Hello,

We build vacuum coating plants, and their cryopumps need a dependable source of clean helium. Please design a water-cooled helium compressor to feed the cold heads. We'd take 2,000 a year. It's a middle-priced product: sound, not showy.

It must deliver at least 5 g/s of helium on 60 Hz, taking it back at 8 bar and supplying it at 20 bar, both absolute. No oil may reach the cold heads. Plants run day and night, so we want one planned service every three years, done on site by one technician with hand tools, without losing the helium or letting air in. Our hoses are rated for 33 bar gauge; nothing may take them past that.

The hoses fit 1/2 inch self-sealing male halves with a 1-20 UNEF thread. We top up through a 1/4 inch flare, 7/16-20. Water comes through 1/2 NPT female ports at up to 30 °C and 6 bar; we can spare 12 L/min. The room is at 10 to 35 °C.

Power is three-phase 208 V on a 30 A circuit, and it wanders from 190 to 240 V. Electricians sometimes swap phases, which must do no harm. The unit also powers the cold heads: two-phase, 150 V within 15%, 4 A, through a ten-way circular receptacle, shell 18. A cryopump's heaters run only while its cold head is stopped. No live part may be reachable without a tool.

The space beside the plant is 560 mm wide, 680 mm deep with fittings but without hoses, and 750 mm high. Our lift takes 120 kg, and one person must be able to roll the unit. People will set a 30 kg instrument on top where they can.

The builder is a sheet-metal and turning works. Its tumbler takes nothing longer than 300 mm, and its die-casters pour only A380 aluminium.

Regards

# The design

**What the helium asks of the pump**

At 8 bar and 300 K helium weighs 1.28 kg/m³, so 5 g/s is 3.9 L/s. A two-pole motor near 3500 rpm would need 67 mL a turn without any leakage. I aim for 80.

Helium heats badly. A dry pressure ratio of 2.5 takes 300 K to 300 × 2.5^0.4 = 433 K, or 160 °C. So I inject oil into the compression pockets. About 6 L/min of oil and the gas together carry 194 W/K, and 5 kW of shaft power warms them by only 26 K. The price is that all the oil must come out again.

A piston of 50 mm bore and 41 mm stroke would also give 80 mL. But 0.3 kg of piston on a 20.5 mm throw shakes with 0.3 × 0.0205 × 366² = 820 N, and a rotating weight can cancel only half of that. A scroll's moving plate travels in a circle, so two weights on the shaft can balance it. I choose the scroll. An open pump with a shaft seal would lose helium between services, so motor and scrolls go into one welded shell.

The wraps are involutes on a base circle of 3 mm radius: pitch 18.85, wall 4.36, height 32. That gives π × 18.85 × 10.1 × 32 × 4.25 = 81 mL. Both scrolls and the bearing frame are grey iron, sand cast and then machined. The tips step back by 0.02 to 0.05 mm toward the hot middle, so that the outer land alone bears the thrust.

Ideal compression takes 9.3 N m (8 bar × 80 mL × ln 2.5 / 2π). I rate the motor at 13.5 N m. On the 5 mm orbit that is 2.7 kN at the crank pin. The pin overhangs the main bearing by 35 mm, with the lower bush 57 mm below it, so the main bearing carries 2.7 × 92/57 = 4.4 kN. The roller bearing NJ208, rated 62 kN, then has an L10 life of about 33,000 h against 26,300 h in three years. That covers only the first interval; the welded shell shuts the bearing in, so a longer-lived one has to be found. Both plain bushes live on their oil film, whose thickness is still to be worked out. The drive bush also holds the orbiting scroll's 1.7 kg on its circle, some 1.1 kN at right angles to the 2.7. Together that is 2.9 kN on 30 × 26 mm beside the pin's undercut, or 3.7 MPa, at 5.5 m/s, so oil comes up through the shaft.

The pump shell is rolled from 4.76 mm plate and bored to 170 mm for stator and frame, which leaves 3.9 mm. At 29.6 bar its hoop stress is 2.96 × 170 / 7.8 = 65 MPa. Where the caps lap into it 2.9 mm remain, or 88 MPa if that short strip stood alone. The 0.09 mm shrink on the stator can hold it at up to 0.09/170 × 210,000 = 111 MPa, under half the yield of S235, but the shell also bends over the stator's six flats, and that stress has yet to be added.

**Getting the oil out, and keeping the helium in**

Most oil falls to the sump inside the shell. The rest leaves with the gas for a plate cooler, then a glass-fibre coalescer, then charcoal. One brazed pack cools both gas and oil: of its ten hot channels three carry helium and seven oil. Two packs would double the covers and the water connections. The oil runs up two channels, down two and up three.

The charcoal is what ages. Piped in for good, it would have to be cut out and the helium let go. So the adsorber has a self-sealing coupling at inlet and outlet, and its outlet is the machine's supply port. The technician takes off four panel screws, two couplings and one bolt; two lanced tabs in the base hold the foot's other edge. The bed is 109 mm across and 187 mm high, 1.7 L for 1.7 L/s of gas, so contact lasts about a second.

The vessels are drawn tube 114.3 mm in diameter. Between its heads the separator is thinnest above the partition, at 2.4 mm: 2.96 × 109.5 / 4.8 = 68 MPa. Where the heads lap into the vessels 1.8 mm remain, or 91 MPa if that 8 mm strip stood alone. A relief valve on the separator opens at 29.6 bar. A bypass opens at 16 bar difference when no cold head takes gas. Wide open, its 3.2 mm seat would pass some 12 g/s, twice the pump's flow; how far the pressure must rise to lift it is to be tested.

**Fitting it under 750 mm**

The pump's suction pipe needs a loop, so that the pump can move on its rubber mounts, and the loop tops out at 648 mm. An electrical box above that would add 147 mm, and the cover 12 mm: 807 mm, too high. So the pump stands front left at full height, and the electrical chassis lies behind it, over the cooler, the adsorber and part of the separator. Hose and water ports, receptacles and breakers face the rear.

Two ribs under the cover's roof run front to back and stand on the chassis's top lips, which takes the instrument's weight off the moulding's middle.

**Mains that wander**

A small board watches the voltage. Above about 220 V it moves relays to lower transformer taps. The cold heads then see 169 V at most (160 × 220/208) and 137 V at least (130 × 220/208). A phase monitor keeps the contactor open on wrong phase order and trips the main breaker. Cold heads and heaters share a 7 A breaker, since they don't run together. I estimate 5 A on its worst pole.

**What 2,000 a year pays for**

The frame and chassis are steel sheet, cut and folded without dies of their own. They and the side panels are too long for the tumbler, so their edges are brushed, which costs labour. The top cover, rear panel, grille and breaker guards are moulded in flame-retardant ABS; louvres and double curves would be slow in sheet. The top cover's mould needs three slides for its vents, screw holes and rear face. All six vessel heads come from one drawing tool, 12,000 a year. Fittings are turned, and both solenoid valves and the bypass share one body.

The rotor cage is die-cast through its laminations in A380, the alloy on offer. It has some two and a half times the resistance of pure rotor aluminium, so the motor will slip more. I buy castors, breakers, contactor, relays, transformers, roller bearing, bushes, coalescer, gauge and solenoid pilots.

**Order of assembly**

The running gear is built up in the bearing frame and set into the heated shell over the stator; then the caps are welded on. Each bearing ring is pressed home alone, so no force passes the rollers. Pump, cooler and vessels go on the base and their pipes are brazed. The service strip, rear post, front frame, rails and wired chassis follow, then leak test, oil, helium and a run. Covers come last.

**Check against the brief**

- Flow, 5 g/s: to be tested. I estimate 5.5 g/s at 3500 rpm. If the cage's resistance costs 100 rpm, about 5.3 remains. Torque at 190 V is the weaker point.
- Oil-free gas and three years of charcoal: to be tested.
- Service by one person with hand tools, helium kept in and air out: laid out as above; to be tested, since the inlet's pipe must spring back about 6 mm to free its coupling.
- Hoses under 33 bar: the relief valve is set to 29.6; its full-flow pressure is to be tested.
- Hose, flare, water and receptacle interfaces: met by thread and size; how your hoses open the self-sealing valves is to be tested. Plastic adapters for 1/2 inch tube are fitted in the water ports and unscrew.
- Water: 10.4 L/min, warming by 7.6 K, against 12. The narrowest bore, 10.5 mm, gives 2.0 m/s. The circuit is meant for 6.9 bar; proof test to come.
- Warm water and room: to be tested. With 30 °C water I expect oil at 42 to 45 °C, and the trip is at 50 °C. That margin is thin; the switch's tolerance has to be set against it before release.
- Supply: 16.2 A for the motor and about 5 A for the rest, 21 A at 208 V and some 23 A at 190 V. But 16.2 A supposes efficiency times power factor of 0.85. At the 0.76 usual for this size the total at 190 V is 25 A: the whole of the machine's own breaker, and over the 24 A that a 30 A circuit should carry day and night. The motor's current must be worked out, and lowered if so; running at 190 V is to be tested.
- Cold-head supply: 137 to 169 V before load drop, against 127 to 172. Not shown yet: the board must change taps between 204 and 224 V, and the load drop has to be worked out. The transformers are rated 4.5 A, but at 4 A a phase the common wire carries 5.7 A; its heating is to be tested. Heaters and cold heads both at full load would overload the breaker.
- Swapped phases: to be tested.
- Live parts: every cover needs a screwdriver; the finger test is still to do.
- Size: 504 wide over screw heads, 611 deep over the water fittings, 674 high. Met.
- Mass: I aimed for 91 kg, but the pieces add up to about 104 kg, of which the two cold-head transformers are 10.4. Under 120, so met.
- Rolling: on an uneven floor two castors can carry nearly everything, about 55 kg on the worse one. With the instrument on top it can be up to 55 + 30 = 85 kg if it stands right over that castor, and someone will roll it like that. Castors with rubber wheels, rated 60 kg, would be 25 short, so these have polyamide wheels and are rated 100. The push it takes is to be tested.
- 30 kg on top: load path as above, but only over the chassis. Over the pump the roof stands on its own ribs and walls; its strength and creep there must be calculated, then tested.
- Cost: not costed.

design.py (build123d, millimetres) builds the pieces and their assembly, and ends with product, the parts list, where each made piece names the folder of its shop programs. Its other words: bodies: what moves as one, the first standing still; joins: how the copies of a body hold; joints: a tree, each at 0 in the pose drawn; stops: copies that meet at the end of a range; loops: pins that close a linkage; rolls: how it runs on the floor; springs: their two ends; order: each copy with the way it comes from, and how far; show: about six seconds of the product at work; along: threaded on before the wire is fixed; carries: the load of its use; yearly: how many are made in a year; spec: the ratings, loads, sizes and flows of such a product; drives: what moves each axis; tools: tool points with their payload; harnesses: wires and cables with their ends, holds and runs, cut to length; fills: oil, gas, sand, potting or vacuum in a vessel, not drawn. Part 1 of 7:

FILE: design.py
"""Water-cooled helium compressor for cryopumps. The service face looks to +x."""

from collections import namedtuple
from itertools import accumulate
from math import cos, pi, radians, sin, sqrt, tan

from build123d import *


# ---------------------------------------------------------------- cabinet
WIDTH, DEPTH, HEIGHT = 496, 546, 674
REAR_X, FRONT_X = DEPTH / 2, -DEPTH / 2
BASE_Z, DECK_Z, CHASSIS_Z, SEAM_Z = 81, 95, 515, 524
BASE_T, FRAME_T, SKIN_T = 3.04, 1.52, 0.91
RELIEF = 3.5  # between two flanges of the frame's sheet
SIDE_Y, STRIP_X, WING_X, CORNER_R = 245, 266, -270, 35
FRAME_Y, FRAME_X = SIDE_Y - SKIN_T, WING_X + SKIN_T
POST_TOP, POST_FLANGE, POST_FOOT, POST_SIDE = CHASSIS_Z - FRAME_T, 28, 50, 34
STRIP_EDGE_Y, POST_EDGE_Y = -88, 208
RAIL_X, RAIL_TOP, RAIL_FLANGE, RAIL_SCREW_Y = (-232, 258), 549, 33, 223
FRONT_WINDOWS = [(0, 152), (-148, 76), (148, 76)]  # middle and width
FRONT_WINDOW_Z = (118, 502)
TAB_X, TAB_SPAN, TAB_W, TAB_L, TAB_H = 100, 60, 14, 28, 7  # lances over the adsorber's foot

SIDE_REAR_X, SIDE_RETURN, WING_EDGE_Y, SIDE_FOOT_X, SIDE_FOOT = 272, 7, 80, (-200, 215), 13
BEAD_X, BEAD_Z, BEAD_W, BEAD_H = (-80, 110), (112, 496), 7, 2.5

COVER_WALL, COVER_ROOF = 3.2, 4.2  # sides and rear; top and front
COVER_DRAFT, COVER_FRONT_X, COVER_EDGE_R, COVER_INNER_R = 4, -240, 4.7, 1.2
COVER_WINDOW_Y, COVER_WINDOW_Z = 226, 655
GROOVE_Y, GROOVE_W, GROOVE_H, CROSS_SEAM_X, CROSS_SEAM = 101.5, 5, 1.2, 262, (3, 0.5)
VENT_X, VENT_COUNT, VENT_PITCH, VENT_W, VENT_Y, VENT_Z = (-154.5, 10, 174.5), 10, 9.7, 3, 159, 578
RIB_X, RIB_T, ROOT_R = (-72, 92), 2, 0.8

PANEL_WALL, PANEL_RIM, TRAY_DRAFT, TRAY_EDGE_R, TRAY_CORNER_R = 3, REAR_X - STRIP_X, 1.5, 1, (2, 1)  # outside and inside corners
REAR_OUTLINE = [(-114, BASE_Z), (SIDE_Y, BASE_Z), (SIDE_Y, 523), (224, 523), (224, 559), (99, 559), (99, 520), (-40, 520), (-40, 510), (-114, 510)]
RECESS_DEPTH, RECESS_R = 22, 1.5
RECESS = ((5, 202, 141, 499), (7, 192, 150, 496))  # left, right, bottom, top at the face and at the floor
CHUTE, CHUTE_LEAN = ((-77, 20, 440, 499), (-73, 20, 463, 496)), 9
NOTCH_Y, NOTCH_Z, NOTCH_R = (-76, -34), 470, 5  # at the back of the chute
NOTCH_DRAFT = 3.5  # degrees, since the mould's halves shut along its sides
LOUVRE_Y, LOUVRE_Z, LOUVRE_COUNT, LOUVRE_PITCH, LOUVRE_GAP, LOUVRE_DEPTH = (10, 106), 162, 19, 13.9, 10, 8
SUPPLY_HOLE = 48
GRILLE_Z, GRILLE_OPEN, GRILLE_LOUVRE_Z, GRILLE_COUNT = (98, 522), 140, 127, 26

CASTOR_TRACK, CASTOR_X = 366, (-169, 197)
CASTOR_H, CASTOR_PLATE, CASTOR_HOLES, CASTOR_T = DECK_Z - BASE_T, (77, 67), (61.5, 51.5), 2.5
WHEEL_D, WHEEL_W, WHEEL_HUB, WHEEL_TRAIL, AXLE_D, RACE_D, RACE_H = 65, 25, 32, 26, 8, 50, 9

# ---------------------------------------------------------------- service face: (y, z)
SUPPLY, RETURN, GAUGE, CHARGE, VALVE = (141, 430), (-208, 359), (-199, 455), (-149, 469), (-149, 413)
WATER_IN, WATER_OUT = (-208, 191), (-208, 123)
GAUGE_D, GAUGE_STUDS, GAUGE_BACK, GAUGE_POINTER = 63, 78, 46, 25
COUPLING_THREAD, COUPLING_AF, COUPLING_HEX, COUPLING_L, COUPLING_FACE = 25.4, 28.575, 10, 32, 29  # 1/2 in self-sealing, 5400 series, 1-20 UNEF
COUPLING_BORE, COUPLING_THROAT, COUPLING_MOUTH, GASKET_BORE, GASKET_T, GASKET_SQUEEZE = 15.5, 12, 21, 17.8, 1.6, 0.3
NOSE_D, NOSE_Z, VALVE_FACE = 16.3, 31.5, COUPLING_THROAT - 0.2  # the male half's raised ring; the faces of poppet and stem
ADAPTER_THREAD, ADAPTER_NOSE, BONNET_NOSE, THREAD_ROOT, ADAPTER_L, ADAPTER_AF, ADAPTER_BORE, UNION_AF = 18, 9, 12, 3, 20.8, 22.225, 8, 30.16
O_RING_D, O_RING_CORD, O_RING_Z, O_RING_GROOVE, O_RING_BORE = 16, 1.5, 2, 2, 18.5
POPPET_D, POPPET_LIFT, POPPET_TRAVEL, POPPET_SKIRT, POPPET_STEP, POPPET_FLOOR, POPPET_PORT = 13.6, 5, 5.5, 7, 20.5, 26.5, 4.5
CHAMBER_END, BOND_ROOT, BOND_T, SPRING_POCKET, SPRING_SEAT = 27.5, 9.8, 1.5, 10.5, 4
POPPET_BACK = ADAPTER_NOSE + POPPET_TRAVEL
FEMALE_D, FEMALE_L, FEMALE_AF, FEMALE_WEB, WEB_HOLE, WEB_HOLE_R = 21.5, 39, 19.05, (12, 20), 3.2, 5
SLEEVE_L, SLEEVE_BORE, SLEEVE_WAY, SLEEVE_RECESS, SLEEVE_RING_D, SLEEVE_RING_Z = 9, 16.5, 10, 14.6, 14, -6.5
COUPLED_L = COUPLING_FACE + GASKET_T - GASKET_SQUEEZE + FEMALE_L
SLEEVE_Z = COUPLED_L - NOSE_Z  # of its face in the coupled female half
Spring = namedtuple("Spring", "d wire coils length")
POPPET_SPRING, SLEEVE_SPRING = Spring(10.2, 1, 6, POPPET_STEP - SPRING_SEAT), Spring(15.8, 1.2, 3, round(SLEEVE_Z - SLEEVE_L - FEMALE_WEB[1], 1))
COUPLING_RELIEF, SMALL_AF = 2, 14.287
BLOCK_W, BLOCK_L, BRANCH_DEPTH, LINK_DEPTH, KEEPER_W = 25.4, 38, 20, 11, 40
VALVE_W, VALVE_L, VALVE_THREAD, VALVE_SEAT, STEM_PITCH, KNOB_D, KNOB_Z, KNOB_FLUTES = 19.05, 28, 12, 15, 0.75, 35, 20, 36
ELBOW_W, FLARE_THREAD, FLARE_TIP = VALVE_W, 11.11, 17  # 1/4 in 45 degree flare, 7/16-20
NPT_HALF, NPT_QUARTER, NPT_EIGHTH = 21.2, 13.5, 10.2  # where they engage by hand; cut with their taper and drawn parallel
NPT_CORES, NPT_TAPER = {NPT_HALF: 18.8, NPT_QUARTER: 11.6, NPT_EIGHTH: 9}, 1 / 16
UNEF_18, UNEF_20, NPT_14, NPT_18, NPT_27 = 1.411, 1.27, 1.814, 1.411, 0.941  # pitches
QUARTER_INCH, QUARTER_L, QUARTER_AF = 6.35, 15.875, 11.11
WATER_AF, WATER_BORE, WATER_SOCKET_L, WATER_SCREW, BULKHEAD_L, TUBE_NUT_THREAD = 25.4, 11, 26, 10.5, 22, 19
NPT_HALF_DEPTH = 13.5  # made up with a wrench; the socket's thread goes one turn further

# ---------------------------------------------------------------- electrics
PANEL_X, PANEL_TOP, CHASSIS_FRONT_X, CHASSIS_Y, CHASSIS_SIDE_Z, OUTPUT_Y, OUTPUT_NOTCH = 260, 662, -15, 235, 570, 112, (207, 557)
FLOOR_Z, DIVIDER_Y = CHASSIS_Z + FRAME_T, OUTPUT_Y - 0.5 - FRAME_T
CHASSIS_LIP, LID_T, LID_Z, LID_SCREW_X, LID_SCREW_Z = 12, 1.21, (553, 661), (65, 228), 561
LID_SLOT, LID_SLOT_PITCH, LID_SLOT_COUNT = (6, 70), (14, 90), (12, 2)
INTAKE_SLOT, INTAKE_Y, INTAKE_Z = (8, 20), range(-60, 145, 14), 548
Breaker = namedtuple("Breaker", "at poles pitch height depth pivot drum lever throw window screws")
MAIN = Breaker((6, 577), 4, 26.2, 100, 62, 14, 14, 22, 35, (102, 54), (78.6, 70))
CONTROL = Breaker((-175, 580), 3, 19, 52, 45, 8, 9, 23, 25, (58, 28), (38, 42))
GUARD_H, GUARD_WALL = 8, 2
MAIN_GUARD = [(-83, 619), (-83, 524), (-75, 524), (-75, 506), (-34, 506), (-34, 520.5), (63, 520.5), (63, 524), (87, 524), (87, 619)]
CONTROL_GUARD = [(-223, 619), (-223, 542), (-127, 542), (-127, 619)]
METER, METER_BEZEL, METER_CUT, LAMP, LAMP_HOLE = (-176, 636.5), (50, 25), (45, 22), (-102, 638), 12.7
Receptacle = namedtuple("Receptacle", "at thread flange studs rows pitch")
REMOTE = Receptacle((144, 584), 31.75, 38, 29.4, (2, 3, 4, 3, 2), 5.2)  # circular shell 20, 1-1/4-18
OUTLET = Receptacle((201, 632), 28.6, 35, 27, (3, 4, 3), 5.2)  # circular shell 18, 1-1/8-18
RECEPTACLE_TURNS = 10
INLET, INLET_HOLE, INLET_W, INLET_T, MAINS_D = (240, -55, 500), 22.2, 36, 2.28, 14.5
DIN_X, DIN_Y, CLAMP_STEP, CLAMP_DEPTH, DRIVER_HOLE = 74, (-230, 41), 8, 3, 9
Device = namedtuple("Device", "width height depth pitch levels")  # a level: its height, its clamps toward the service face, and those toward the front
DEVICES = {
    "End stop": Device(8, 45, 30, 0, []),
    "Terminal": Device(6.2, 80, 58, 0, [(27, "1", "4"), (41, "2", "5"), (55, "3", "6")]),
    "Fuse terminal": Device(6.2, 62, 62, 0, [(40, "1", "2")]),
    "Relay": Device(15.8, 78, 68, 7, [(28, "A1 A2", "12"), (39, "", "11"), (50, "", "14")]),
    "Slim relay": Device(6.2, 80, 76, 0, [(27, "A2", "12"), (41, "A1", "11"), (55, "", "14")]),
    "Phase monitor": Device(22.5, 85, 90, 7, [(64, "L1 L2 L3", "15 16 18"), (80, "28", "25")]),
    "Timer": Device(6.2, 88, 76, 0, [(27, "A2", ""), (41, "A1", "18")]),
    "Overload relay": Device(45, 76, 88, 12, [(47, "T1 T2 T3", "L3 L2 L1"), (74, "96 98", "95 97")]),
    "Contactor": Device(45, 85, 97, 12, [(47, "L1 L2 L3", "T1 T2 T3"), (74, "A1 13 A2", "14")]),
}
DIN_ROW = {"S1": "End stop", "PM": "Phase monitor", "KT": "Timer", "K1": "Relay", **{f"X{n}": "Terminal" for n in range(1, 8)}, "K5": "Slim relay", "K6": "Slim relay",
           "F1": "Fuse terminal", "F2": "Fuse terminal", "K2": "Relay", "K3": "Relay", "K4": "Relay", "OL": "Overload relay", "KM": "Contactor", "S2": "End stop"}
Transformer = namedtuple("Transformer", "stack taps")
TRANSFORMER_X, TRANSFORMER_Y, TRANSFORMER_FOOT, TAP_PITCH, STRIP_H = 20, (110, 191), 1.5, 7.5, 16
TRANSFORMER_W, TRANSFORMER_HOLES, CONTROL_CORE, OUTPUT_CORE = 78, (48, 64), Transformer(26, "P0 P208 S0 S20 S24"), Transformer(36, "P0 P208 S0 S21 S24")
FUSE_D, FUSE_L, FUSE_CAP, FUSE_Y, FUSE_BASE, FUSE_H, FUSE_CLIP_T = 5.2, 20, 5, (24, 34), 4, 9, 0.6
TOROID_XY, TOROID_D, TOROID_H, TOROID_PAD, TOROID_TURNS, TOROID_TAPS = (134, 151), 162, 60, (130, 1.5), (270, 235), "P0 P104 P180 P208 S0 S130 S160"
TOROID_BOLT_L, LARGE_WASHER_T = 140, 2
BOARD_AT, BOARD, BOARD_HOLES, BOARD_HOLE, BOARD_R, BOARD_T, STANDOFF_H = (-130, 622), (100, 60), (90, 50), 3.2, 2, 1.6, 8
EARTHS_AT, GROMMETS_AT, GROMMET_HOLE, RING_T, LOCK_WASHER_T = [(215, -110), (186, -158), (241, 86)], [(172, -100), (0, -197)], 16, 1, 1.2
RAIL_EARTH_X, PANEL_EARTH, STUD_FLANGE, EARTH_NUT_H = -130, (-190, 480), 1, 4.7
TIE_BRIDGE, FRONT_TRUNK_X, REAR_TRUNK_X, CROSS_TRUNK_Y, OUTPUT_TRUNK_X = (20, 4, 3.5), 3, 146, 55, 224
MOTOR_AMPS, PHASE_COLOURS, HEAVY_FLAG = 16.2, ("black", "red", "white"), {"fitted_in_place": True, "mm2": 4, "amps": 24}

# ---------------------------------------------------------------- scroll pump: heights from the bottom of its shell
PUMP_XY, PUMP_R, PUMP_BORE, PUMP_T, PUMP_H = (-135, -95), 88.9, 170, 4.76, 433
CAP_SEAT, CAP_D = 172, 171.7
PUMP_SHELL_Z, BOTTOM_CAP_H, TOP_CAP_H, BAFFLE_Z, LUG_W, LUG_HOLE = (90, 386), 98, 56, 69, 40, 20  # the lower seam lies 27 above the sump's bosses, so that the torch passes them
FOOT_HOLES, FOOT_SEAT, MOUNT_D, MOUNT_H, MOUNT_PLATE = 190, 110, 40, 20, 2
OIL_OUTLET_Z, SUMP_DIP, DISCHARGE_Z, STUB_TOP = 52, (35, 22), 262, 448  # the dip tube ends above the bearings' pickup
FILLER_DIP, FILLER_SPIGOT, FILLER_BORE, FILLER_TAP, ACCESS_AF, ACCESS_HEX, ACCESS_NIPPLE = (18, 9), 8, 6.5, (9, 11), 12.7, (-2, 4), 7  # its tube ends 3 above the sump's floor
FENCE_W, FENCE_EAR, FENCE_OUT, FENCE_RISE, SEAL_D, BEAD_D, SEAL_PIN_D = 84, 18, 125, 13, 34, 8.5, 3.2
SEAL_SKIRT, SEAL_ROOT, COLLAR_SPIGOT, COLLAR_FLANGE, SNORKEL_L = 39, PUMP_R - 3, 46, 50.8, 28
STACK_Z, STATOR_BORE, AIR_GAP, SLOTS, END_TURNS = (108, 213), 94, 0.5, 24, 30
LAMINATION, STATOR_FLATS, SLOT_MOUTH, SLOT_ROOT, SLOT_DEPTH, SLOT_W, SLOT_R = 0.5, 161, 2.6, STATOR_BORE / 2 + 1.2, 17, (7.4, 11.8), (0.5, 4)
LINER_T, CUFF, WEDGE, CONDUCTORS, STRANDS, MAGNET_WIRE = 0.25, 3, (6.4, 0.5), 20, 4, 1  # in star: 80 turns a phase, 0.57 T in the air gap
BARS, BAR_ENDS = 20, ((28, 3.3), (42, 7.7))  # ends: radius and width; 1.6 T in the teeth, 1.2 T across yoke and shaft
EndRing = namedtuple("EndRing", "bore height grooves sole")  # the grooves' diameters, and their width at the floor
RING_D, RING_TOE, RING_FLOOR, RING_DRAFT = 92.2, 1.7, 6.5, (1, 2)  # degrees, outside and inside
LOWER_RING, UPPER_RING = EndRing(35, 18, (53.5, 74.5), 3.4), EndRing(55, 26.5, (74,), 5)
LOWER_WEIGHT, WEIGHT_SCREW_R, WEIGHT_SCREW_ANGLE = (90, 55), 37, 50
ROTOR_SEAT, JOURNAL_D, MAIN_D, COLLAR_D, COLLAR_FLAT, PIN_D, PIN_FLAT = 32, 35, 40, 48, 22, 30, 19.5
SHAFT_FOOT, OIL_WAY, FEED_HOLE, PICKUP_Z, PICKUP_SEAT, PICKUP_D, PICKUP_WALL = 100, 7, 3, (18, 115), 9.5, 11.112, 2
UNDERCUT, SEAT_UNDERCUT, PIN_UNDERCUT = 1, (2, 1), (3.5, 3)  # off the diameter; width and tool
BEARING_Z, BEARING_D, BEARING_W, HUB_Z, BOSS_Z, BUSH_L, BUSH_WALL, BUSH_FLANGE = 280, 80, 18, STACK_Z[1] + 4, 309, 30, 2, 42
RACEWAYS, BEARING_RIBS, BEARING_RIB_W, ROLLER_D, ROLLERS = (50, 70), (55, 64), 3, 9.94, 15  # NJ208; diameters on the inner and the outer ring
WEIGHT_D, WEIGHT_HOLLOW, WEIGHT_HUB, WEIGHT_H, RIM_Z, RIM_STEP, DRIVE_BOSS_D = 96, 49, 62, 26.5, 326, 160, 46
OLDHAM_Z, OLDHAM_R, OLDHAM_T, KEY_W, KEY_H, KEYWAY_H, KEY_END, KEY_STEP = 334.8, (47, 57), 6, 8, 5, 5.4, 63.5, 0.3
THRUST_Z, SCROLL_Z, PLATE_R, SCROLL_D, SCROLL_FLANGE, SCROLL_H = 341, 352, 68, 169.4, 14, 48
SCROLL_STEP, SCROLL_BOLT_R, SCROLL_TAP, DOWEL_D, DOWEL_L, PASSAGE_W = 144, 79, (14, 18), 5, 16, 36
DOWEL_DRILL, DOWEL_SLIP, PIN_OVERSIZE = DOWEL_D - 0.2, DOWEL_D + 0.03, 0.012  # dowels and plugs are m6 pins in H7 holes
BASE_CIRCLE, ORBIT, WRAP_H, WRAP_PLAY = 3, 5, 32, 0.06  # 80 mL a turn, clockwise from above; the outer pocket shrinks by 1.75, the inner by 2.1
WRAP_T = pi * BASE_CIRCLE - ORBIT - WRAP_PLAY
TIP_RELIEF = ((110, 0.02), (76, 0.035), (44, 0.05))  # within this diameter both tips stand so far back; heat and pressure close 0.04 at the middle, and oil seals the rest
WRAP_START, WRAP_END, GROOVE_END, SUCTION_AT, INJECTION_AT, BLEED_AT = 270, 945, 980, 994, 600, 480  # degrees of the involute
SUCTION_STUB_D, INJECTION_STUB_D, STUB_SEAT, DISCHARGE_PORT, INJECTION_PORT, BLEED_D = 19, 12.5, 8, 19, 5, 2
CHECK_BORE, CHECK_FLOOR, CHECK_T, CHECK_STEM, CHECK_TRAVEL, CHECK_SPRING_D, CHECK_WIRE, CHECK_SEAT = 17, 6, 7, 7, 18, 8.4, 0.5, (9, 4)
PLUG_Z, PLUG_D, PLUG_L, PLUG_DEPTH, PLUG_HOLE = 338, 12, 8, 8.2, 8  # 0.018 tight at most: 70 MPa in the 6 mm of iron below
TIGHT, DRIVEN, SHRUNK, RUNNING = 0.03, 0.05, 0.09, 0.05

# ---------------------------------------------------------------- vessels, cooler and tubes
VESSEL_D, VESSEL_T, SEPARATOR_T, HEAD_H, HEAD_LAP, VESSEL_SEAT, VESSEL_BOLTS = 114.3, 2.6, 3, 40, 8, 48, 144
VESSEL_BORE = VESSEL_D - 2 * VESSEL_T
SLIP = 0.1  # in sockets and laps that are brazed or welded
HEAD_SEAT, HEAD_D, KNUCKLE, PARTITION_SEAT, SCREEN_D, SCREEN_LUG = 110.7, 110.4, 0.17, 109.5, 107, 6
SURGE_XY, SEPARATOR_XY, ADSORBER_XY = (-165, 160), (10, 160), (175, SUPPLY[0])
SURGE_TOP, SEPARATOR_TOP, ADSORBER_TOP = 400, 435, 458
DRAIN_Z, UNLOADER_Z, RELIEF_Z, BYPASS_Z, GAS_Z, ADSORBER_IN_Z, PARTITION_Z = 150, 205, 255, 305, 355, 160, 378
BED_Z, PAD_H, COALESCER_D, COALESCER_BORE, COALESCER_L, MESH_T = (175, 412), 25, 78, 34.5, 185, 0.5
COALESCER_FREE, KNIFE_D, KNIFE_WALL, KNIFE_H = 192, 57.15, 1.2, 6
CORE_D, CORE_WALL, CORE_TOP, CORE_HOLE, CORE_ROWS = 34.925, 1.5, 8, 10, 8
BOSS_D, BOSS_L, SPIGOT_HOLE, SPIGOT_L, SOCKET, SMALL_SOCKET = 22.225, 15, 19.05, 3, 8, 5
SPIGOT_D = SPIGOT_HOLE - SLIP
COOLER_BACK, COOLER_W, COOLER_H, COOLER_R, COOLER_PORTS, COOLER_STUDS = 142, 116, 286, 21, (72, 243), (70, 140)
PLATE_PAIRS, PLATE_T, PRESSING, SKIRT_H, SKIRT_ANGLE, SKIRT_R, COOLER_COVER_T = 10, 0.46, 2, 5, 11.5, 1.2, 2.28
CHEVRON_PITCH, CHEVRON_ANGLE, CHEVRON_FIELD, CREST, FLANK, PORT_HOLE, PORT_LAND = 12, 30, (110, 206), 1.8, 3, 18, 26
COOLER_STUB, STUB_D, STUB_HOLE, PORT_RING_D, PORT_SPIGOT, PASS_TUBE_D = 18, 19.05, 16, 25.4, PORT_HOLE - 2 * SLIP, 10.4
HELIUM_CHANNELS = (2, 5, 8)  # the other seven cool the oil
OIL_TURNS = {(2, 0): "Blind ring", (5, 1): "Pass ring"}  # channel, and lower or upper port: the oil runs up two channels, down two and up three
DIMPLE_D, DIMPLE_GRIDS = 2, [(36, 270), (36, 218), (104, 216)]  # they prop the plates round the ports
PLATE_PITCH = PRESSING + PLATE_T
COOLER_T = 2 * (COOLER_COVER_T + PLATE_PAIRS * PLATE_PITCH) + PLATE_T
COOLER_X = COOLER_BACK - COOLER_T
BRACKET_W, BRACKET_TOP, BRACKET_FOOT, BRACKET_FLANGE, BRACKET_EAR, BRACKET_WINDOWS, RETURN_Z = 130, 375, 42, 20, 33, ((80, 60), (80, 114)), 460
P_CLIP_W, P_CLIP_T, P_CLIP_LINER, P_CLIP_HOLE, P_CLIP_TAIL = 12, 0.8, 1.5, 5.3, 7.5
HANGER_W, HANGER_FOOT = 40, 25
SUCTION_D, GAS_D, OIL_D, SCAVENGE_D, CHARGE_D, CAPILLARY_D = 15.875, 12.7, 9.525, 7.938, 6.35, 3.2
TUBE_WALL = {SUCTION_D: 1.2, GAS_D: 1, OIL_D: 0.8, SCAVENGE_D: 0.8, CHARGE_D: 0.8, CAPILLARY_D: 0.8}
BEND_R = {SUCTION_D: 32, GAS_D: 25, OIL_D: 19, SCAVENGE_D: 16, CHARGE_D: 13, CAPILLARY_D: 8}
INLINE_L, FILTER_L, NIPPLE_L = 70, 50, 55  # between the floors of the sockets
FILTER_D, FILTER_WALL = 28, 1
ORIFICE_L, ORIFICE_BORE, ORIFICE_WEB, INJECTION_JET, DRAIN_JET = INLINE_L - FILTER_L, 6, 1.2, 2.2, 0.4  # 6 L/min of oil; 3% of the gas
OIL_STACK = (-30, -188, 325)

# ---------------------------------------------------------------- valves of the gas and oil lines: heights from the face of the globe body
GLOBE_AF, GLOBE_H, GLOBE_FLOOR, GLOBE_PORTS, GLOBE_SCREWS, GLOBE_TAP = 34.925, 40, 22, (17, 32), 22, (10, 12)  # ports: over and under the seat
SEAT_BORE, SEAT_LIP, SEAT_FLANGE, SEAT_H, SEAT_SHANK, SEAT_HOLE = 3.2, 4.4, 9.5, 3, 5, 8
UNLOADER_BORE, UNLOADER_LIP = 1.6, 2.6
DISC_D, DISC_RIM, DISC_SQUEEZE, GUIDE_BORE, GUIDE_AF, GUIDE_L, SPRING_SPIGOT, STROKE = 7, 0.5, 0.2, 10, 9.525, 13, (6.4, 5), 1.2
ARMATURE_L, POLE_L, PUSH_PIN_D, PUSH_PINS, PIN_GRIP, POLE_POCKET, POLE_HOLE = 22, 15, 3, (12, 27), 8, (5.3, 10), 3.4
BONNET_HEX, COIL_BORE, COIL_H, COIL_PLAN, COIL_THREAD, SPADE = 7, 12, 38, (30, 40), 7, (6.3, 0.8, 8)
RELIEF_AF, RELIEF_H, RELIEF_FLOOR, RELIEF_NIPPLE, RELIEF_VENT, CAP_THREAD, CAP_TAP, CAP_HEAD, CAP_NECK = 19.05, 42, 3, 10, 4, 12, (10.5, 13), 6, (10.6, 1.5)
BYPASS_SPRING, RELIEF_SPRING, ARMATURE_SPRING = Spring(9.4, 1.1, 7, 16), Spring(9.4, 1.3, 6, 14.5), Spring(4.9, 0.5, 9, POLE_POCKET[1] + STROKE)
BYPASS_BAR, RELIEF_BAR = 16, 29.6
SHUT_Z = SEAT_H - DISC_SQUEEZE - GLOBE_FLOOR  # of a poppet's face
PIN_Z = SHUT_Z + GUIDE_L + SPRING_SPIGOT[1] - PIN_GRIP
TUBE_END = PIN_Z + PUSH_PINS[1] + ARMATURE_L + STROKE

# ---------------------------------------------------------------- places
X, Y, Z = Vector(1, 0, 0), Vector(0, 1, 0), Vector(0, 0, 1)
LOW = (Align.CENTER, Align.CENTER, Align.MIN)
FLIP = Rot(180, 0, 0)


def at(point, axis=Z, across=None):
    """A place whose z points along axis."""
    return Plane(point, across or (Y if abs(axis.X) > 0.5 else X), axis).location


def rear(spot, x=STRIP_X):
    """A place on the service face: its x runs to the right, its y up and its z outward."""
    return at((x, *spot), X)


def up(height):
    return Pos(0, 0, height)


def spot(place):
    return list(place.position)


def corners(size, middle=(0, 0)):
    return [(middle[0] + i * size[0] / 2, middle[1] + j * size[1] / 2) for i in (-1, 1) for j in (-1, 1)]


def polar(radius, angles):
    return [(radius * cos(radians(a)), radius * sin(radians(a))) for a in angles]


def sag(crown, hole):
    """How deep a dome sinks into a round hole."""
    return crown - sqrt(crown**2 - hole**2 / 4)


def core_hole(d, pitch):
    """The hole in which a thread is cut; taper pipe threads are deeper."""
    return NPT_CORES.get(d, round(d - pitch, 1))


def involute(angle, shift=0):
    a = radians(angle)
    string = BASE_CIRCLE * a + shift
    return Vector(BASE_CIRCLE * cos(a) + string * sin(a), BASE_CIRCLE * sin(a) - string * cos(a))


def nose_radius(half):
    """Of the arc that rounds a spiral's inner end. A second arc, larger by the orbit, leads on to the inner flank, so that the scrolls mesh right to the middle."""
    string, step = BASE_CIRCLE * radians(WRAP_START) + half, pi * BASE_CIRCLE - 2 * half
    return (4 * BASE_CIRCLE**2 + 4 * string**2 - step**2) / (8 * string + 4 * step)


def clip_axis(d):
    """Where a P-clip holds a tube or bundle, seen from its screw."""
    return Pos(-d / 2 - P_CLIP_TAIL, 0, d / 2 + P_CLIP_LINER + P_CLIP_T)


CASTORS = [Pos(x, side * CASTOR_TRACK / 2, CASTOR_H) for x in CASTOR_X for side in (-1, 1)]
CASTOR_STUDS = [castor * Pos(x, y, BASE_T) * FLIP for castor in CASTORS for x, y in corners(CASTOR_HOLES)]
AXLE = Pos(-WHEEL_TRAIL, 0, WHEEL_D / 2 - CASTOR_H)
MOUNTS = [Pos(x, y, DECK_Z) for x, y in corners((FOOT_HOLES, FOOT_HOLES), PUMP_XY)]
PUMP = Pos(*PUMP_XY, DECK_Z + MOUNT_H + PUMP_T - sag(CAP_D, FOOT_SEAT))
SCROLL_BOLTS, SCROLL_DOWELS = polar(SCROLL_BOLT_R, [22.5 + 45 * k for k in range(8)]), polar(SCROLL_BOLT_R, (0, 180))
FRAME_PLUGS = [Rot(0, 0, turn) * at((PUMP_BORE / 2, 0, PLUG_Z), X) for turn in range(45, 360, 90)]
WEIGHT_SCREWS = polar(WEIGHT_SCREW_R, (-WEIGHT_SCREW_ANGLE, WEIGHT_SCREW_ANGLE))
WEIGHT_HOLES = [Pos(*spot, -LOWER_RING.height) * FLIP for spot in WEIGHT_SCREWS]
STUB_Z = SCROLL_Z + SCROLL_H - STUB_SEAT
GROOVE_HALF = pi * BASE_CIRCLE - WRAP_T / 2
DISCHARGE_AT, BLEED = involute(WRAP_START, GROOVE_HALF - nose_radius(GROOVE_HALF)), involute(BLEED_AT, WRAP_T)
SUCTION_STUB, INJECTION_STUB = (PUMP * Pos(involute(a)) * up(STUB_Z) for a in (SUCTION_AT, INJECTION_AT))
PUMP_TERMINAL = PUMP * at((0, 0, DISCHARGE_Z), -Y)
FENCE, TERMINAL_PINS = PUMP_TERMINAL * Pos(0, FENCE_RISE), polar(8, (210, 90, 330))
LID_SCREWS = [Pos(side * (FENCE_W / 2 + FENCE_EAR - 7), 0, FENCE_OUT) for side in (-1, 1)]
FENCE_GROMMET = at((0, FENCE_W / 2, FENCE_OUT - 20), Y)
SUMP_PORTS = [at(way * (CAP_D / 2) + Z * OIL_OUTLET_Z, way) for way in (X, -Y)]
DISCHARGE_BOSS, SUMP_BOSS, FILLER_BOSS = (PUMP * port for port in (at((PUMP_R, 0, DISCHARGE_Z), X), *SUMP_PORTS))
ACCESS_VALVE = FILLER_BOSS * up(BOSS_L + 2 - ACCESS_HEX[0])

VESSELS = [(SURGE_XY, SURGE_TOP), (SEPARATOR_XY, SEPARATOR_TOP), (ADSORBER_XY, ADSORBER_TOP)]
ADSORBER_BOLT = Pos(ADSORBER_XY[0] + VESSEL_BOLTS / 2, ADSORBER_XY[1], DECK_Z)
APEX_Z = DECK_Z + BASE_T - sag(HEAD_D, VESSEL_SEAT)
SHELL_Z = APEX_Z + HEAD_H - HEAD_LAP
CROWNS = [Pos(*xy, top + HEAD_H - HEAD_LAP) for xy, top in VESSELS]
SUCTION_BOSS = CROWNS[0] * up(-sag(HEAD_D, SPIGOT_HOLE))


def on_vessel(xy, height, way=-Y, radius=VESSEL_D / 2):
    return at(Vector(*xy, height) + way * radius, way)


COOLER_LOW = SUMP_BOSS.position.Z
COOLER_HIGH = COOLER_LOW + COOLER_PORTS[1]
COOLER_Y = PUMP_XY[1]
COOLER = rear((COOLER_Y, COOLER_LOW + COOLER_PORTS[1] / 2), COOLER_X)
OIL_HOLES, WATER_HOLES, HELIUM_HOLES = ([(k * COOLER_PORTS[0] / 2, side * COOLER_PORTS[1] / 2) for side in (-1, 1)] for k in (-1, 0, 1))
PLATE_PLACES = [COOLER * up(COOLER_COVER_T + k * PLATE_PITCH) for k in range(2 * PLATE_PAIRS + 1)]
PORT_RINGS = [(OIL_TURNS.get((k, end), "Port ring"), k + 1, plate * Pos(*hole, PLATE_T))  # piece, pair of plates, place
              for k, plate in enumerate(PLATE_PLACES[:-1:2]) for end, hole in enumerate(OIL_HOLES if k in HELIUM_CHANNELS else HELIUM_HOLES)]
COOLER_SEATS = [COOLER * Pos(u, v, COOLER_T) for u, v in corners(COOLER_STUDS)]
BRANCH_Z = (DRAIN_Z, UNLOADER_Z, BYPASS_Z)
SURGE_IN, SEPARATOR_IN, SEPARATOR_OUT = on_vessel(SURGE_XY, GAS_Z), on_vessel(SEPARATOR_XY, COOLER_HIGH), on_vessel(SEPARATOR_XY, GAS_Z)
GAS_BOSSES = [SURGE_IN, SEPARATOR_IN, SEPARATOR_OUT]
OIL_BOSSES = [SUMP_BOSS, *(on_vessel(xy, z) for xy in (SURGE_XY, SEPARATOR_XY) for z in BRANCH_Z)]
BRANCH_LEG, BRANCH_RUN = 50, (SEPARATOR_XY[0] - SURGE_XY[0] - INLINE_L) / 2
BRANCH_Y = SURGE_XY[1] - VESSEL_D / 2 - BOSS_L + SOCKET - BRANCH_LEG
DRAIN = at((SEPARATOR_XY[0] - BRANCH_RUN, BRANCH_Y, DRAIN_Z), -X, -Y)
TAPPED_BOSSES = [on_vessel(xy, RELIEF_Z) for xy in (SEPARATOR_XY, SURGE_XY)]
RELIEF_VALVE, PRESSURE_SWITCH = (place * up(BOSS_L + 2) for place in TAPPED_BOSSES)
GLOBE_SOCKET, PORT_OFFSET, LOW_LEG = GLOBE_AF / 2 - SOCKET, GLOBE_PORTS[1] - GLOBE_PORTS[0], 42
GLOBE_RUN = (SEPARATOR_XY[0] - SURGE_XY[0]) / 2 - GLOBE_SOCKET
UNLOADER, BYPASS = (at(((SEPARATOR_XY[0] + SURGE_XY[0]) / 2, BRANCH_Y + BRANCH_LEG - LOW_LEG + GLOBE_PORTS[0], z), Y, Z) for z in (UNLOADER_Z, BYPASS_Z))
OIL_FILTER = Pos(OIL_STACK)
OIL_VALVE = OIL_FILTER * at((0, GLOBE_PORTS[0], FILTER_L + NIPPLE_L + GLOBE_SOCKET), Y, -X)
OIL_JET = OIL_VALVE * at((0, GLOBE_SOCKET, -GLOBE_PORTS[1]), Y)
GLOBES, COILS = [OIL_VALVE, UNLOADER, BYPASS], [OIL_VALVE * Rot(0, 0, 180) * up(BONNET_HEX), UNLOADER * up(BONNET_HEX)]
SEATS = [*(globe * up(-GLOBE_FLOOR) for globe in GLOBES), RELIEF_VALVE * up(RELIEF_FLOOR)]
VALVE_POPPETS = [seat * up(SEAT_H - DISC_SQUEEZE + lift) for seat, lift in zip(SEATS, (0, STROKE, 0, 0))]  # without current the unloading valve is open
POLES = [OIL_VALVE * up(TUBE_END) * FLIP, UNLOADER * up(TUBE_END - ARMATURE_L - STROKE - POLE_L)]
ARMATURES = [OIL_VALVE * up(TUBE_END - POLE_L - STROKE - ARMATURE_L), UNLOADER * up(TUBE_END - ARMATURE_L)]
VALVE_PAD_SCREWS = [at((side * GLOBE_SCREWS / 2, 0, -GLOBE_H), -Z) for side in (-1, 1)]
COIL_TABS = [at((COIL_PLAN[0] / 2, side * 7, COIL_H / 2), X, Z) for side in (-1, 1)]
HANGER_Y = OIL_VALVE.position.Y - GLOBE_H
TUBE_CLIP = at((COOLER_BACK, COOLER_Y + 41, RETURN_Z - clip_axis(GAS_D).position.X), -X, Z)
RETURN_X = (TUBE_CLIP * clip_axis(GAS_D)).position.X
MOTOR_CLIP, MOTOR_BUNDLE = at((OIL_STACK[0] - 13, HANGER_Y - FRAME_T, 478), -Y, -Z), 10
CHASSIS_CLIPS = [at((x, y, CHASSIS_Z), -Z, Y) for x, y in ((25, -190), (128, -186))]

COUPLING_R = VESSEL_D / 2 - SPIGOT_L + ADAPTER_L
SUPPLY_HALF, RETURN_HALF = on_vessel(ADSORBER_XY, SUPPLY[1], X, COUPLING_R), rear(RETURN)
INLET_HALF = on_vessel(ADSORBER_XY, ADSORBER_IN_Z, -Y, COUPLING_R)
FEMALE_HALF = INLET_HALF * up(COUPLED_L) * FLIP
HALVES = [SUPPLY_HALF, RETURN_HALF, INLET_HALF, FEMALE_HALF]
POPPETS, SLEEVE = [*HALVES[:2], INLET_HALF * up(-POPPET_LIFT)], FEMALE_HALF * up(SLEEVE_Z)
WATER_PORTS = [rear(WATER_IN), rear(WATER_OUT)]
INLET_WAY = (X - Z).normalized()
CABLE_CLAMP = at(INLET, INLET_WAY)
DIN_PLACES = {tag: Pos(DIN_X, DIN_Y[0] + 2 + end - DEVICES[name].width / 2, FLOOR_Z) * Rot(0, 0, 90)
              for (tag, name), end in zip(DIN_ROW.items(), accumulate(DEVICES[name].width for name in DIN_ROW.values()))}
SMALL_PLACES, TOROID_SEAT = [Pos(TRANSFORMER_X, y, FLOOR_Z) for y in TRANSFORMER_Y], Pos(*TOROID_XY, FLOOR_Z)
DRIVE_PLACES = [TOROID_SEAT * up(TOROID_PAD[1] + k * (TOROID_PAD[1] + TOROID_H)) * Rot(0, 0, turn) for k, turn in enumerate(TOROID_TURNS)]
TOROID_WASHERS = [TOROID_SEAT * up(-FRAME_T) * FLIP, DRIVE_PLACES[-1] * up(TOROID_H)]
TIES = {  # bridges in the chassis; the bundle runs along their x
    **{f"front {n}": at((FRONT_TRUNK_X, y, FLOOR_Z), Z, Y) for n, y in enumerate((-160, -115, -70, -15), 1)},
    **{f"rear {n}": at((REAR_TRUNK_X, y, FLOOR_Z), Z, Y) for n, y in enumerate((-150, -110, -65, -15), 1)},
    **{f"cross {n}": Pos(x, CROSS_TRUNK_Y, FLOOR_Z) for n, x in enumerate((45, 100), 1)},
    "output": at((OUTPUT_TRUNK_X, 95, FLOOR_Z), Z, Y),
}
MAINS_TIE, FEEDER_TIE = Pos(190, INLET[1], FLOOR_Z), at((161, -128, FLOOR_Z), Z, Y)
BRIDGES = [*TIES.values(), MAINS_TIE, FEEDER_TIE]
BOARD_PLACE = rear(BOARD_AT, CHASSIS_FRONT_X + STANDOFF_H)
BOARD_POSTS = [BOARD_PLACE * Pos(u, v, -STANDOFF_H) for u, v in corners(BOARD_HOLES)]
FENCE_EARTH = at((FRAME_T - FENCE_W / 2, 14, FENCE_OUT - 20), X)
CHASSIS_EARTHS = [Pos(*xy, FLOOR_Z) for xy in EARTHS_AT]  # mains, motor, control
RAIL_EARTHS = [Pos(RAIL_EARTH_X, side * RAIL_SCREW_Y, CHASSIS_Z) for side in (-1, 1)]
PANEL_STUDS = [at((PANEL_EARTH[0], side * FRAME_Y, PANEL_EARTH[1]), -Y * side) for side in (-1, 1)]
PANEL_EARTHS = [stud * up(STUD_FLANGE + EARTH_NUT_H) for stud in PANEL_STUDS]  # the strap's ring lies between two nuts
CLINCHED_EARTHS = [*CHASSIS_EARTHS, FENCE * FENCE_EARTH, *RAIL_EARTHS]
EARTHS = [earth * up(LOCK_WASHER_T) for earth in CLINCHED_EARTHS] + PANEL_EARTHS  # a toothed washer under each of these rings bites the bare sheet
BREAKER_SCREWS = [rear(spot, PANEL_X) for b in (MAIN, CONTROL) for spot in corners(b.screws, b.at)]
WELD_STUDS = [rear((GAUGE[0], GAUGE[1] + side * GAUGE_STUDS / 2), STRIP_X - FRAME_T) * FLIP for side in (-1, 1)]
WELD_STUDS += [rear(spot, PANEL_X - FRAME_T) * FLIP for r in (REMOTE, OUTLET) for spot in corners((r.studs, r.studs), r.at)]
FLANGE_T = 2.5  # of the gauge and the receptacles


def floor_of(place, length=BOSS_L):
    """The floor of the braze socket at the end of a boss."""
    return (place * up(length - SOCKET)).position


def crossing(start, x, end):
    """An offset between two sockets that face each other along x."""
    return [start, (x, start.Y, start.Z), (x, end.Y, end.Z), end]


def hoop(start, z, end, *detour):
    """Up from one socket, level through the corners (x, y) of a detour, and down into the other."""
    return [start, *((*xy, z) for xy in ((start.X, start.Y), *detour, (end.X, end.Y))), end]


HOT_X, WET_X = COOLER_X - COOLER_STUB + SOCKET, COOLER_BACK + COOLER_STUB - SOCKET
OIL_Y, HELIUM_Y = COOLER_Y - COOLER_PORTS[0] / 2, COOLER_Y + COOLER_PORTS[0] / 2
BULKHEAD_X, BRANCH_X, LINK_X = STRIP_X - BULKHEAD_L + SOCKET, STRIP_X - BRANCH_DEPTH, STRIP_X - LINK_DEPTH
BLOCK_PORT, VALVE_PORT, ELBOW_PORT = (w / 2 - SMALL_SOCKET for w in (BLOCK_W, VALVE_W, ELBOW_W))
SUMP_LOOP = [(-8, COOLER_Y, COOLER_LOW), (-8, -218, COOLER_LOW), (-8, -218, 255), (48, -218, 255), (48, -218, COOLER_LOW), (48, OIL_Y, COOLER_LOW)]
DISCHARGE_LOOP = [(16, y, z) for y, z in ((COOLER_Y, DISCHARGE_BOSS.position.Z), (COOLER_Y, 240), (17, 240), (17, COOLER_LOW), (HELIUM_Y, COOLER_LOW))]

TUBES = {  # outside diameter and the corners of the centre line; a loop in each of the pump's four lines lets it move on its mounts
    "Discharge tube": (GAS_D, [floor_of(DISCHARGE_BOSS), *DISCHARGE_LOOP, (HOT_X, HELIUM_Y, COOLER_LOW)]),
    "Sump tube": (OIL_D, [floor_of(SUMP_BOSS), *SUMP_LOOP, (HOT_X, OIL_Y, COOLER_LOW)]),
    "Cooled gas tube": (GAS_D, [(HOT_X, HELIUM_Y, COOLER_HIGH), (SEPARATOR_XY[0], HELIUM_Y, COOLER_HIGH), floor_of(SEPARATOR_IN)]),
    "Clean gas tube": (GAS_D, [floor_of(SEPARATOR_OUT), (SEPARATOR_XY[0], 30, GAS_Z), (ADSORBER_XY[0], 30, GAS_Z), (ADSORBER_XY[0], -66, GAS_Z), (ADSORBER_XY[0], -66, ADSORBER_IN_Z), floor_of(FEMALE_HALF * FLIP, ADAPTER_L)]),
    "Return tube": (GAS_D, [floor_of(RETURN_HALF * FLIP, BLOCK_L), (RETURN_X, *RETURN), (RETURN_X, RETURN[0], RETURN_Z), (RETURN_X, 40, RETURN_Z), (SURGE_XY[0], 40, RETURN_Z), (SURGE_XY[0], 40, GAS_Z), floor_of(SURGE_IN)]),
    "Suction tube": (SUCTION_D, hoop(floor_of(SUCTION_BOSS), 640, floor_of(SUCTION_STUB, STUB_TOP - STUB_Z), *((-50, end.position.Y) for end in (SUCTION_BOSS, SUCTION_STUB)))),
    "Cooled oil tube": (OIL_D, [(HOT_X, OIL_Y, COOLER_HIGH), (25, OIL_Y, COOLER_HIGH), (25, OIL_STACK[1], 280), (*OIL_STACK[:2], 280), OIL_STACK]),
    "Injection tube": (OIL_D, hoop((OIL_JET * up(ORIFICE_L)).position, 595, floor_of(INJECTION_STUB, STUB_TOP - STUB_Z), *((end.position.X, 0) for end in (OIL_JET, INJECTION_STUB)))),
    "Water inlet tube": (GAS_D, crossing(Vector(BULKHEAD_X, *WATER_IN), 202, Vector(WET_X, COOLER_Y, COOLER_HIGH))),
    "Water outlet tube": (GAS_D, crossing(Vector(WET_X, COOLER_Y, COOLER_LOW), 202, Vector(BULKHEAD_X, *WATER_OUT))),
    "Charge tube": (CHARGE_D, [(BRANCH_X, RETURN[0] + BLOCK_PORT, RETURN[1]), (BRANCH_X, VALVE[0], RETURN[1]), (BRANCH_X, VALVE[0], VALVE[1] - VALVE_PORT)]),
    "Link tube": (CHARGE_D, [(LINK_X, VALVE[0], VALVE[1] + VALVE_PORT), (LINK_X, CHARGE[0], CHARGE[1] - ELBOW_PORT)]),
    "Gauge tube": (CAPILLARY_D, [(BRANCH_X, RETURN[0], RETURN[1] + BLOCK_PORT), (BRANCH_X, RETURN[0], 400), (190, GAUGE[0], 400), (190, *GAUGE), (STRIP_X - GAUGE_BACK - 6, *GAUGE)]),
    "Branch tube": (OIL_D, [(0, 0, 0), (0, 0, BRANCH_LEG), (BRANCH_RUN, 0, BRANCH_LEG)]),
    "High side tube": (OIL_D, [(0, 0, 0), (0, 0, LOW_LEG + PORT_OFFSET), (-GLOBE_RUN, 0, LOW_LEG + PORT_OFFSET)]),
    "Low side tube": (OIL_D, [(0, 0, 0), (0, 0, LOW_LEG), (GLOBE_RUN, 0, LOW_LEG)]),
    "Scavenge tube": (SCAVENGE_D, [(SEPARATOR_XY[0], SEPARATOR_XY[1] - VESSEL_D / 2 - SMALL_SOCKET, DRAIN_Z), (*SEPARATOR_XY, DRAIN_Z), (*SEPARATOR_XY, DECK_Z + 7)]),
    "Sump dip tube": (SCAVENGE_D, [(SUMP_BOSS * up(SMALL_SOCKET)).position, *((PUMP * Pos(SUMP_DIP[0], 0, z)).position for z in (OIL_OUTLET_Z, SUMP_DIP[1]))]),
    "Oil nipple": (OIL_D, [(0, 0, 0), (0, 0, NIPPLE_L)]),
    "Filler tube": (CHARGE_D, [FILLER_BOSS.position, *((PUMP * Pos(0, -FILLER_DIP[0], z)).position for z in (OIL_OUTLET_Z, FILLER_DIP[1]))]),
}


def start_of(tube):
    return Pos(Vector(TUBES[tube][1][0]))


def midway(tube, leg, across):
    a, b = map(Vector, TUBES[tube][1][leg:leg + 2])
    return at((a + b) / 2, (b - a).normalized(), across)


GAS_SENSOR, OIL_SENSOR = midway("Discharge tube", 1, X), midway("Cooled oil tube", 1, X)

# Screws into clinch nuts: the screw, its thread, the sheet that holds the nut, what lies under the washer, and the places on the joint face.
Fixing = namedtuple("Fixing", "screw d sheet grip places")
CLINCH = {4: (5.4, 7.9, 2), 5: (6.4, 8.7, 2), 6: (8.7, 11, 4)}  # shank, body, height
CLEAR = {3: 3.4, 4: 4.8, 5: 5.5, 6: 7, 8: 9}
WASHER_T, WEDGE_WASHER_T = 1, 1.8
SIDE_SCREW_X, SIDE_SCREW_Z, COVER_SCREW_X, COVER_SCREW_Z = 248, (153, 453), (-214, 8), 537
REAR_SCREW_Y, REAR_SCREW_Z, GRILLE_SCREW_Y, GRILLE_SCREW_Z, POST_SCREW_X = (-101, 227), (114, 499), 91, (130, 490), 246
COVER_GRIP = WIDTH / 2 - FRAME_Y - COVER_DRAFT * (COVER_SCREW_Z - 6 - SEAM_Z) / (HEIGHT - SEAM_Z)
FIX = {
    "cooler": Fixing("Bolt", 6, BASE_T, BASE_T, [Pos(172, COOLER_Y + side * 38, DECK_Z) for side in (-1, 1)]),
    "separator": Fixing("Bolt", 6, BASE_T, BASE_T, [Pos(SEPARATOR_XY[0] + side * VESSEL_BOLTS / 2, SEPARATOR_XY[1], DECK_Z) for side in (-1, 1)]),
    "surge tank": Fixing("Bolt", 6, BASE_T, BASE_T, [Pos(SURGE_XY[0] + side * VESSEL_BOLTS / 2, SURGE_XY[1], DECK_Z) for side in (-1, 1)]),
    "tube clip": Fixing("Clip screw", 5, BASE_T, 2 * P_CLIP_T, [TUBE_CLIP]),
    "motor clip": Fixing("Clip screw", 5, FRAME_T, 2 * P_CLIP_T, [MOTOR_CLIP]),
    "chassis clip": Fixing("Clip screw", 5, FRAME_T, 2 * P_CLIP_T, CHASSIS_CLIPS),
    "hanger": Fixing("Screw", 4, FRAME_T, FRAME_T, [Pos(OIL_STACK[0] + side * 10 - 3, HANGER_Y - 14, CHASSIS_Z - FRAME_T) for side in (-1, 1)]),
    "strip foot": Fixing("Bolt", 6, BASE_T, FRAME_T, [Pos(STRIP_X - POST_FOOT + 8, y, DECK_Z) for y in (-RAIL_SCREW_Y, -112)]),
    "post foot": Fixing("Screw", 4, BASE_T, FRAME_T, [Pos(STRIP_X - POST_FOOT + x, RAIL_SCREW_Y, DECK_Z) for x in (8, 26)]),
    "front foot": Fixing("Screw", 4, BASE_T, FRAME_T, [Pos(-255, y, DECK_Z) for y in (-148, 50, 148)]),
    "rail front": Fixing("Screw", 4, FRAME_T, FRAME_T, [Pos(-224, side * RAIL_SCREW_Y, POST_TOP) for side in (-1, 1)]),
    "rail rear": Fixing("Screw", 4, FRAME_T, 2 * FRAME_T, [Pos(POST_SCREW_X, side * RAIL_SCREW_Y, POST_TOP) for side in (-1, 1)]),
    "chassis": Fixing("Screw", 4, FRAME_T, FRAME_T, [Pos(12, -RAIL_SCREW_Y, CHASSIS_Z), Pos(70, RAIL_SCREW_Y, CHASSIS_Z)]),
    "inlet": Fixing("Screw", 4, INLET_T, FRAME_T, [Pos(186, INLET[1] + side * 11, CHASSIS_Z) for side in (-1, 1)]),
    "output": Fixing("Screw", 4, FRAME_T, FRAME_T, [Pos(226, y, FLOOR_Z) for y in (124, 190)]),
    "din rail": Fixing("Screw", 4, FRAME_T, 1, [Pos(DIN_X, y, FLOOR_Z) for y in (DIN_Y[0] + 30, DIN_Y[1] - 30)]),
    "transformers": Fixing("Screw", 4, FRAME_T, TRANSFORMER_FOOT, [Pos(u, v, FLOOR_Z) for y in TRANSFORMER_Y for u, v in corners(TRANSFORMER_HOLES, (TRANSFORMER_X, y))]),
    "lid": Fixing("Screw", 4, FRAME_T, LID_T, [at((x, side * CHASSIS_Y, LID_SCREW_Z), Y * side) for side in (-1, 1) for x in LID_SCREW_X]),
    "sides": Fixing("Screw", 4, FRAME_T, SKIN_T, [at((SIDE_SCREW_X, side * FRAME_Y, z), Y * side) for side in (-1, 1) for z in SIDE_SCREW_Z]),
    "grille": Fixing("Screw", 4, FRAME_T, FRAME_X - FRONT_X, [at((FRAME_X, side * GRILLE_SCREW_Y, z), -X) for side in (-1, 1) for z in GRILLE_SCREW_Z]),
    "top cover": Fixing("Screw", 4, FRAME_T, COVER_GRIP, [at((x, side * FRAME_Y, COVER_SCREW_Z), Y * side) for side in (-1, 1) for x in COVER_SCREW_X]),
    "rear panel": Fixing("Long screw", 4, FRAME_T, PANEL_RIM, [rear((y, z)) for y in REAR_SCREW_Y for z in REAR_SCREW_Z]),
    "main guard": Fixing("Long screw", 4, FRAME_T, GUARD_H, [rear((MAIN.at[0] + side * 67.5, 536), PANEL_X) for side in (-1, 1)]),
    "control guard": Fixing("Long screw", 4, FRAME_T, GUARD_H, [rear((CONTROL.at[0] + side * 39.5, 581), PANEL_X) for side in (-1, 1)]),
}
WASHERED = ["sides", "grille", "top cover", "rear panel", "main guard", "control guard"]
LOCKS = {"Screw": ("Toothed washer", WASHER_T), "Clip screw": None, "Weight screw": ("Wedge washer M4", WEDGE_WASHER_T),  # their teeth also earth the painted frame
         **dict.fromkeys(("Bolt", "Adsorber bolt", "Scroll screw"), ("Wedge washer M6", WEDGE_WASHER_T))}
FASTENERS = {}  # piece: [(fixing, place of the copy)]


def fasten(key, screw, faces):
    """Lists a screw and its washer on each face."""
    under = ("Washer", WASHER_T) if key in WASHERED else LOCKS[screw]
    for piece, height in [(under[0], 0), (screw, under[1])] if under else [(screw, 0)]:
        FASTENERS.setdefault(piece, []).extend((key, face * up(height)) for face in faces)


for key, fixing in FIX.items():
    fasten(key, fixing.screw, [seat * up(fixing.grip) for seat in fixing.places])
    FASTENERS.setdefault(f"Clinch nut M{fixing.d}", []).extend((key, seat * up(-fixing.sheet) * FLIP) for seat in fixing.places)
fasten("oil valve", "Screw", [OIL_VALVE * seat * up(FRAME_T) for seat in VALVE_PAD_SCREWS])
fasten("adsorber", "Adsorber bolt", [ADSORBER_BOLT * up(BASE_T)])
fasten("scroll", "Scroll screw", [PUMP * Pos(*xy, SCROLL_Z + SCROLL_FLANGE) for xy in SCROLL_BOLTS])
fasten("weight", "Weight screw", [PUMP * Pos(*xy, STACK_Z[0] - LOWER_RING.height - BASE_T) * FLIP for xy in WEIGHT_SCREWS])
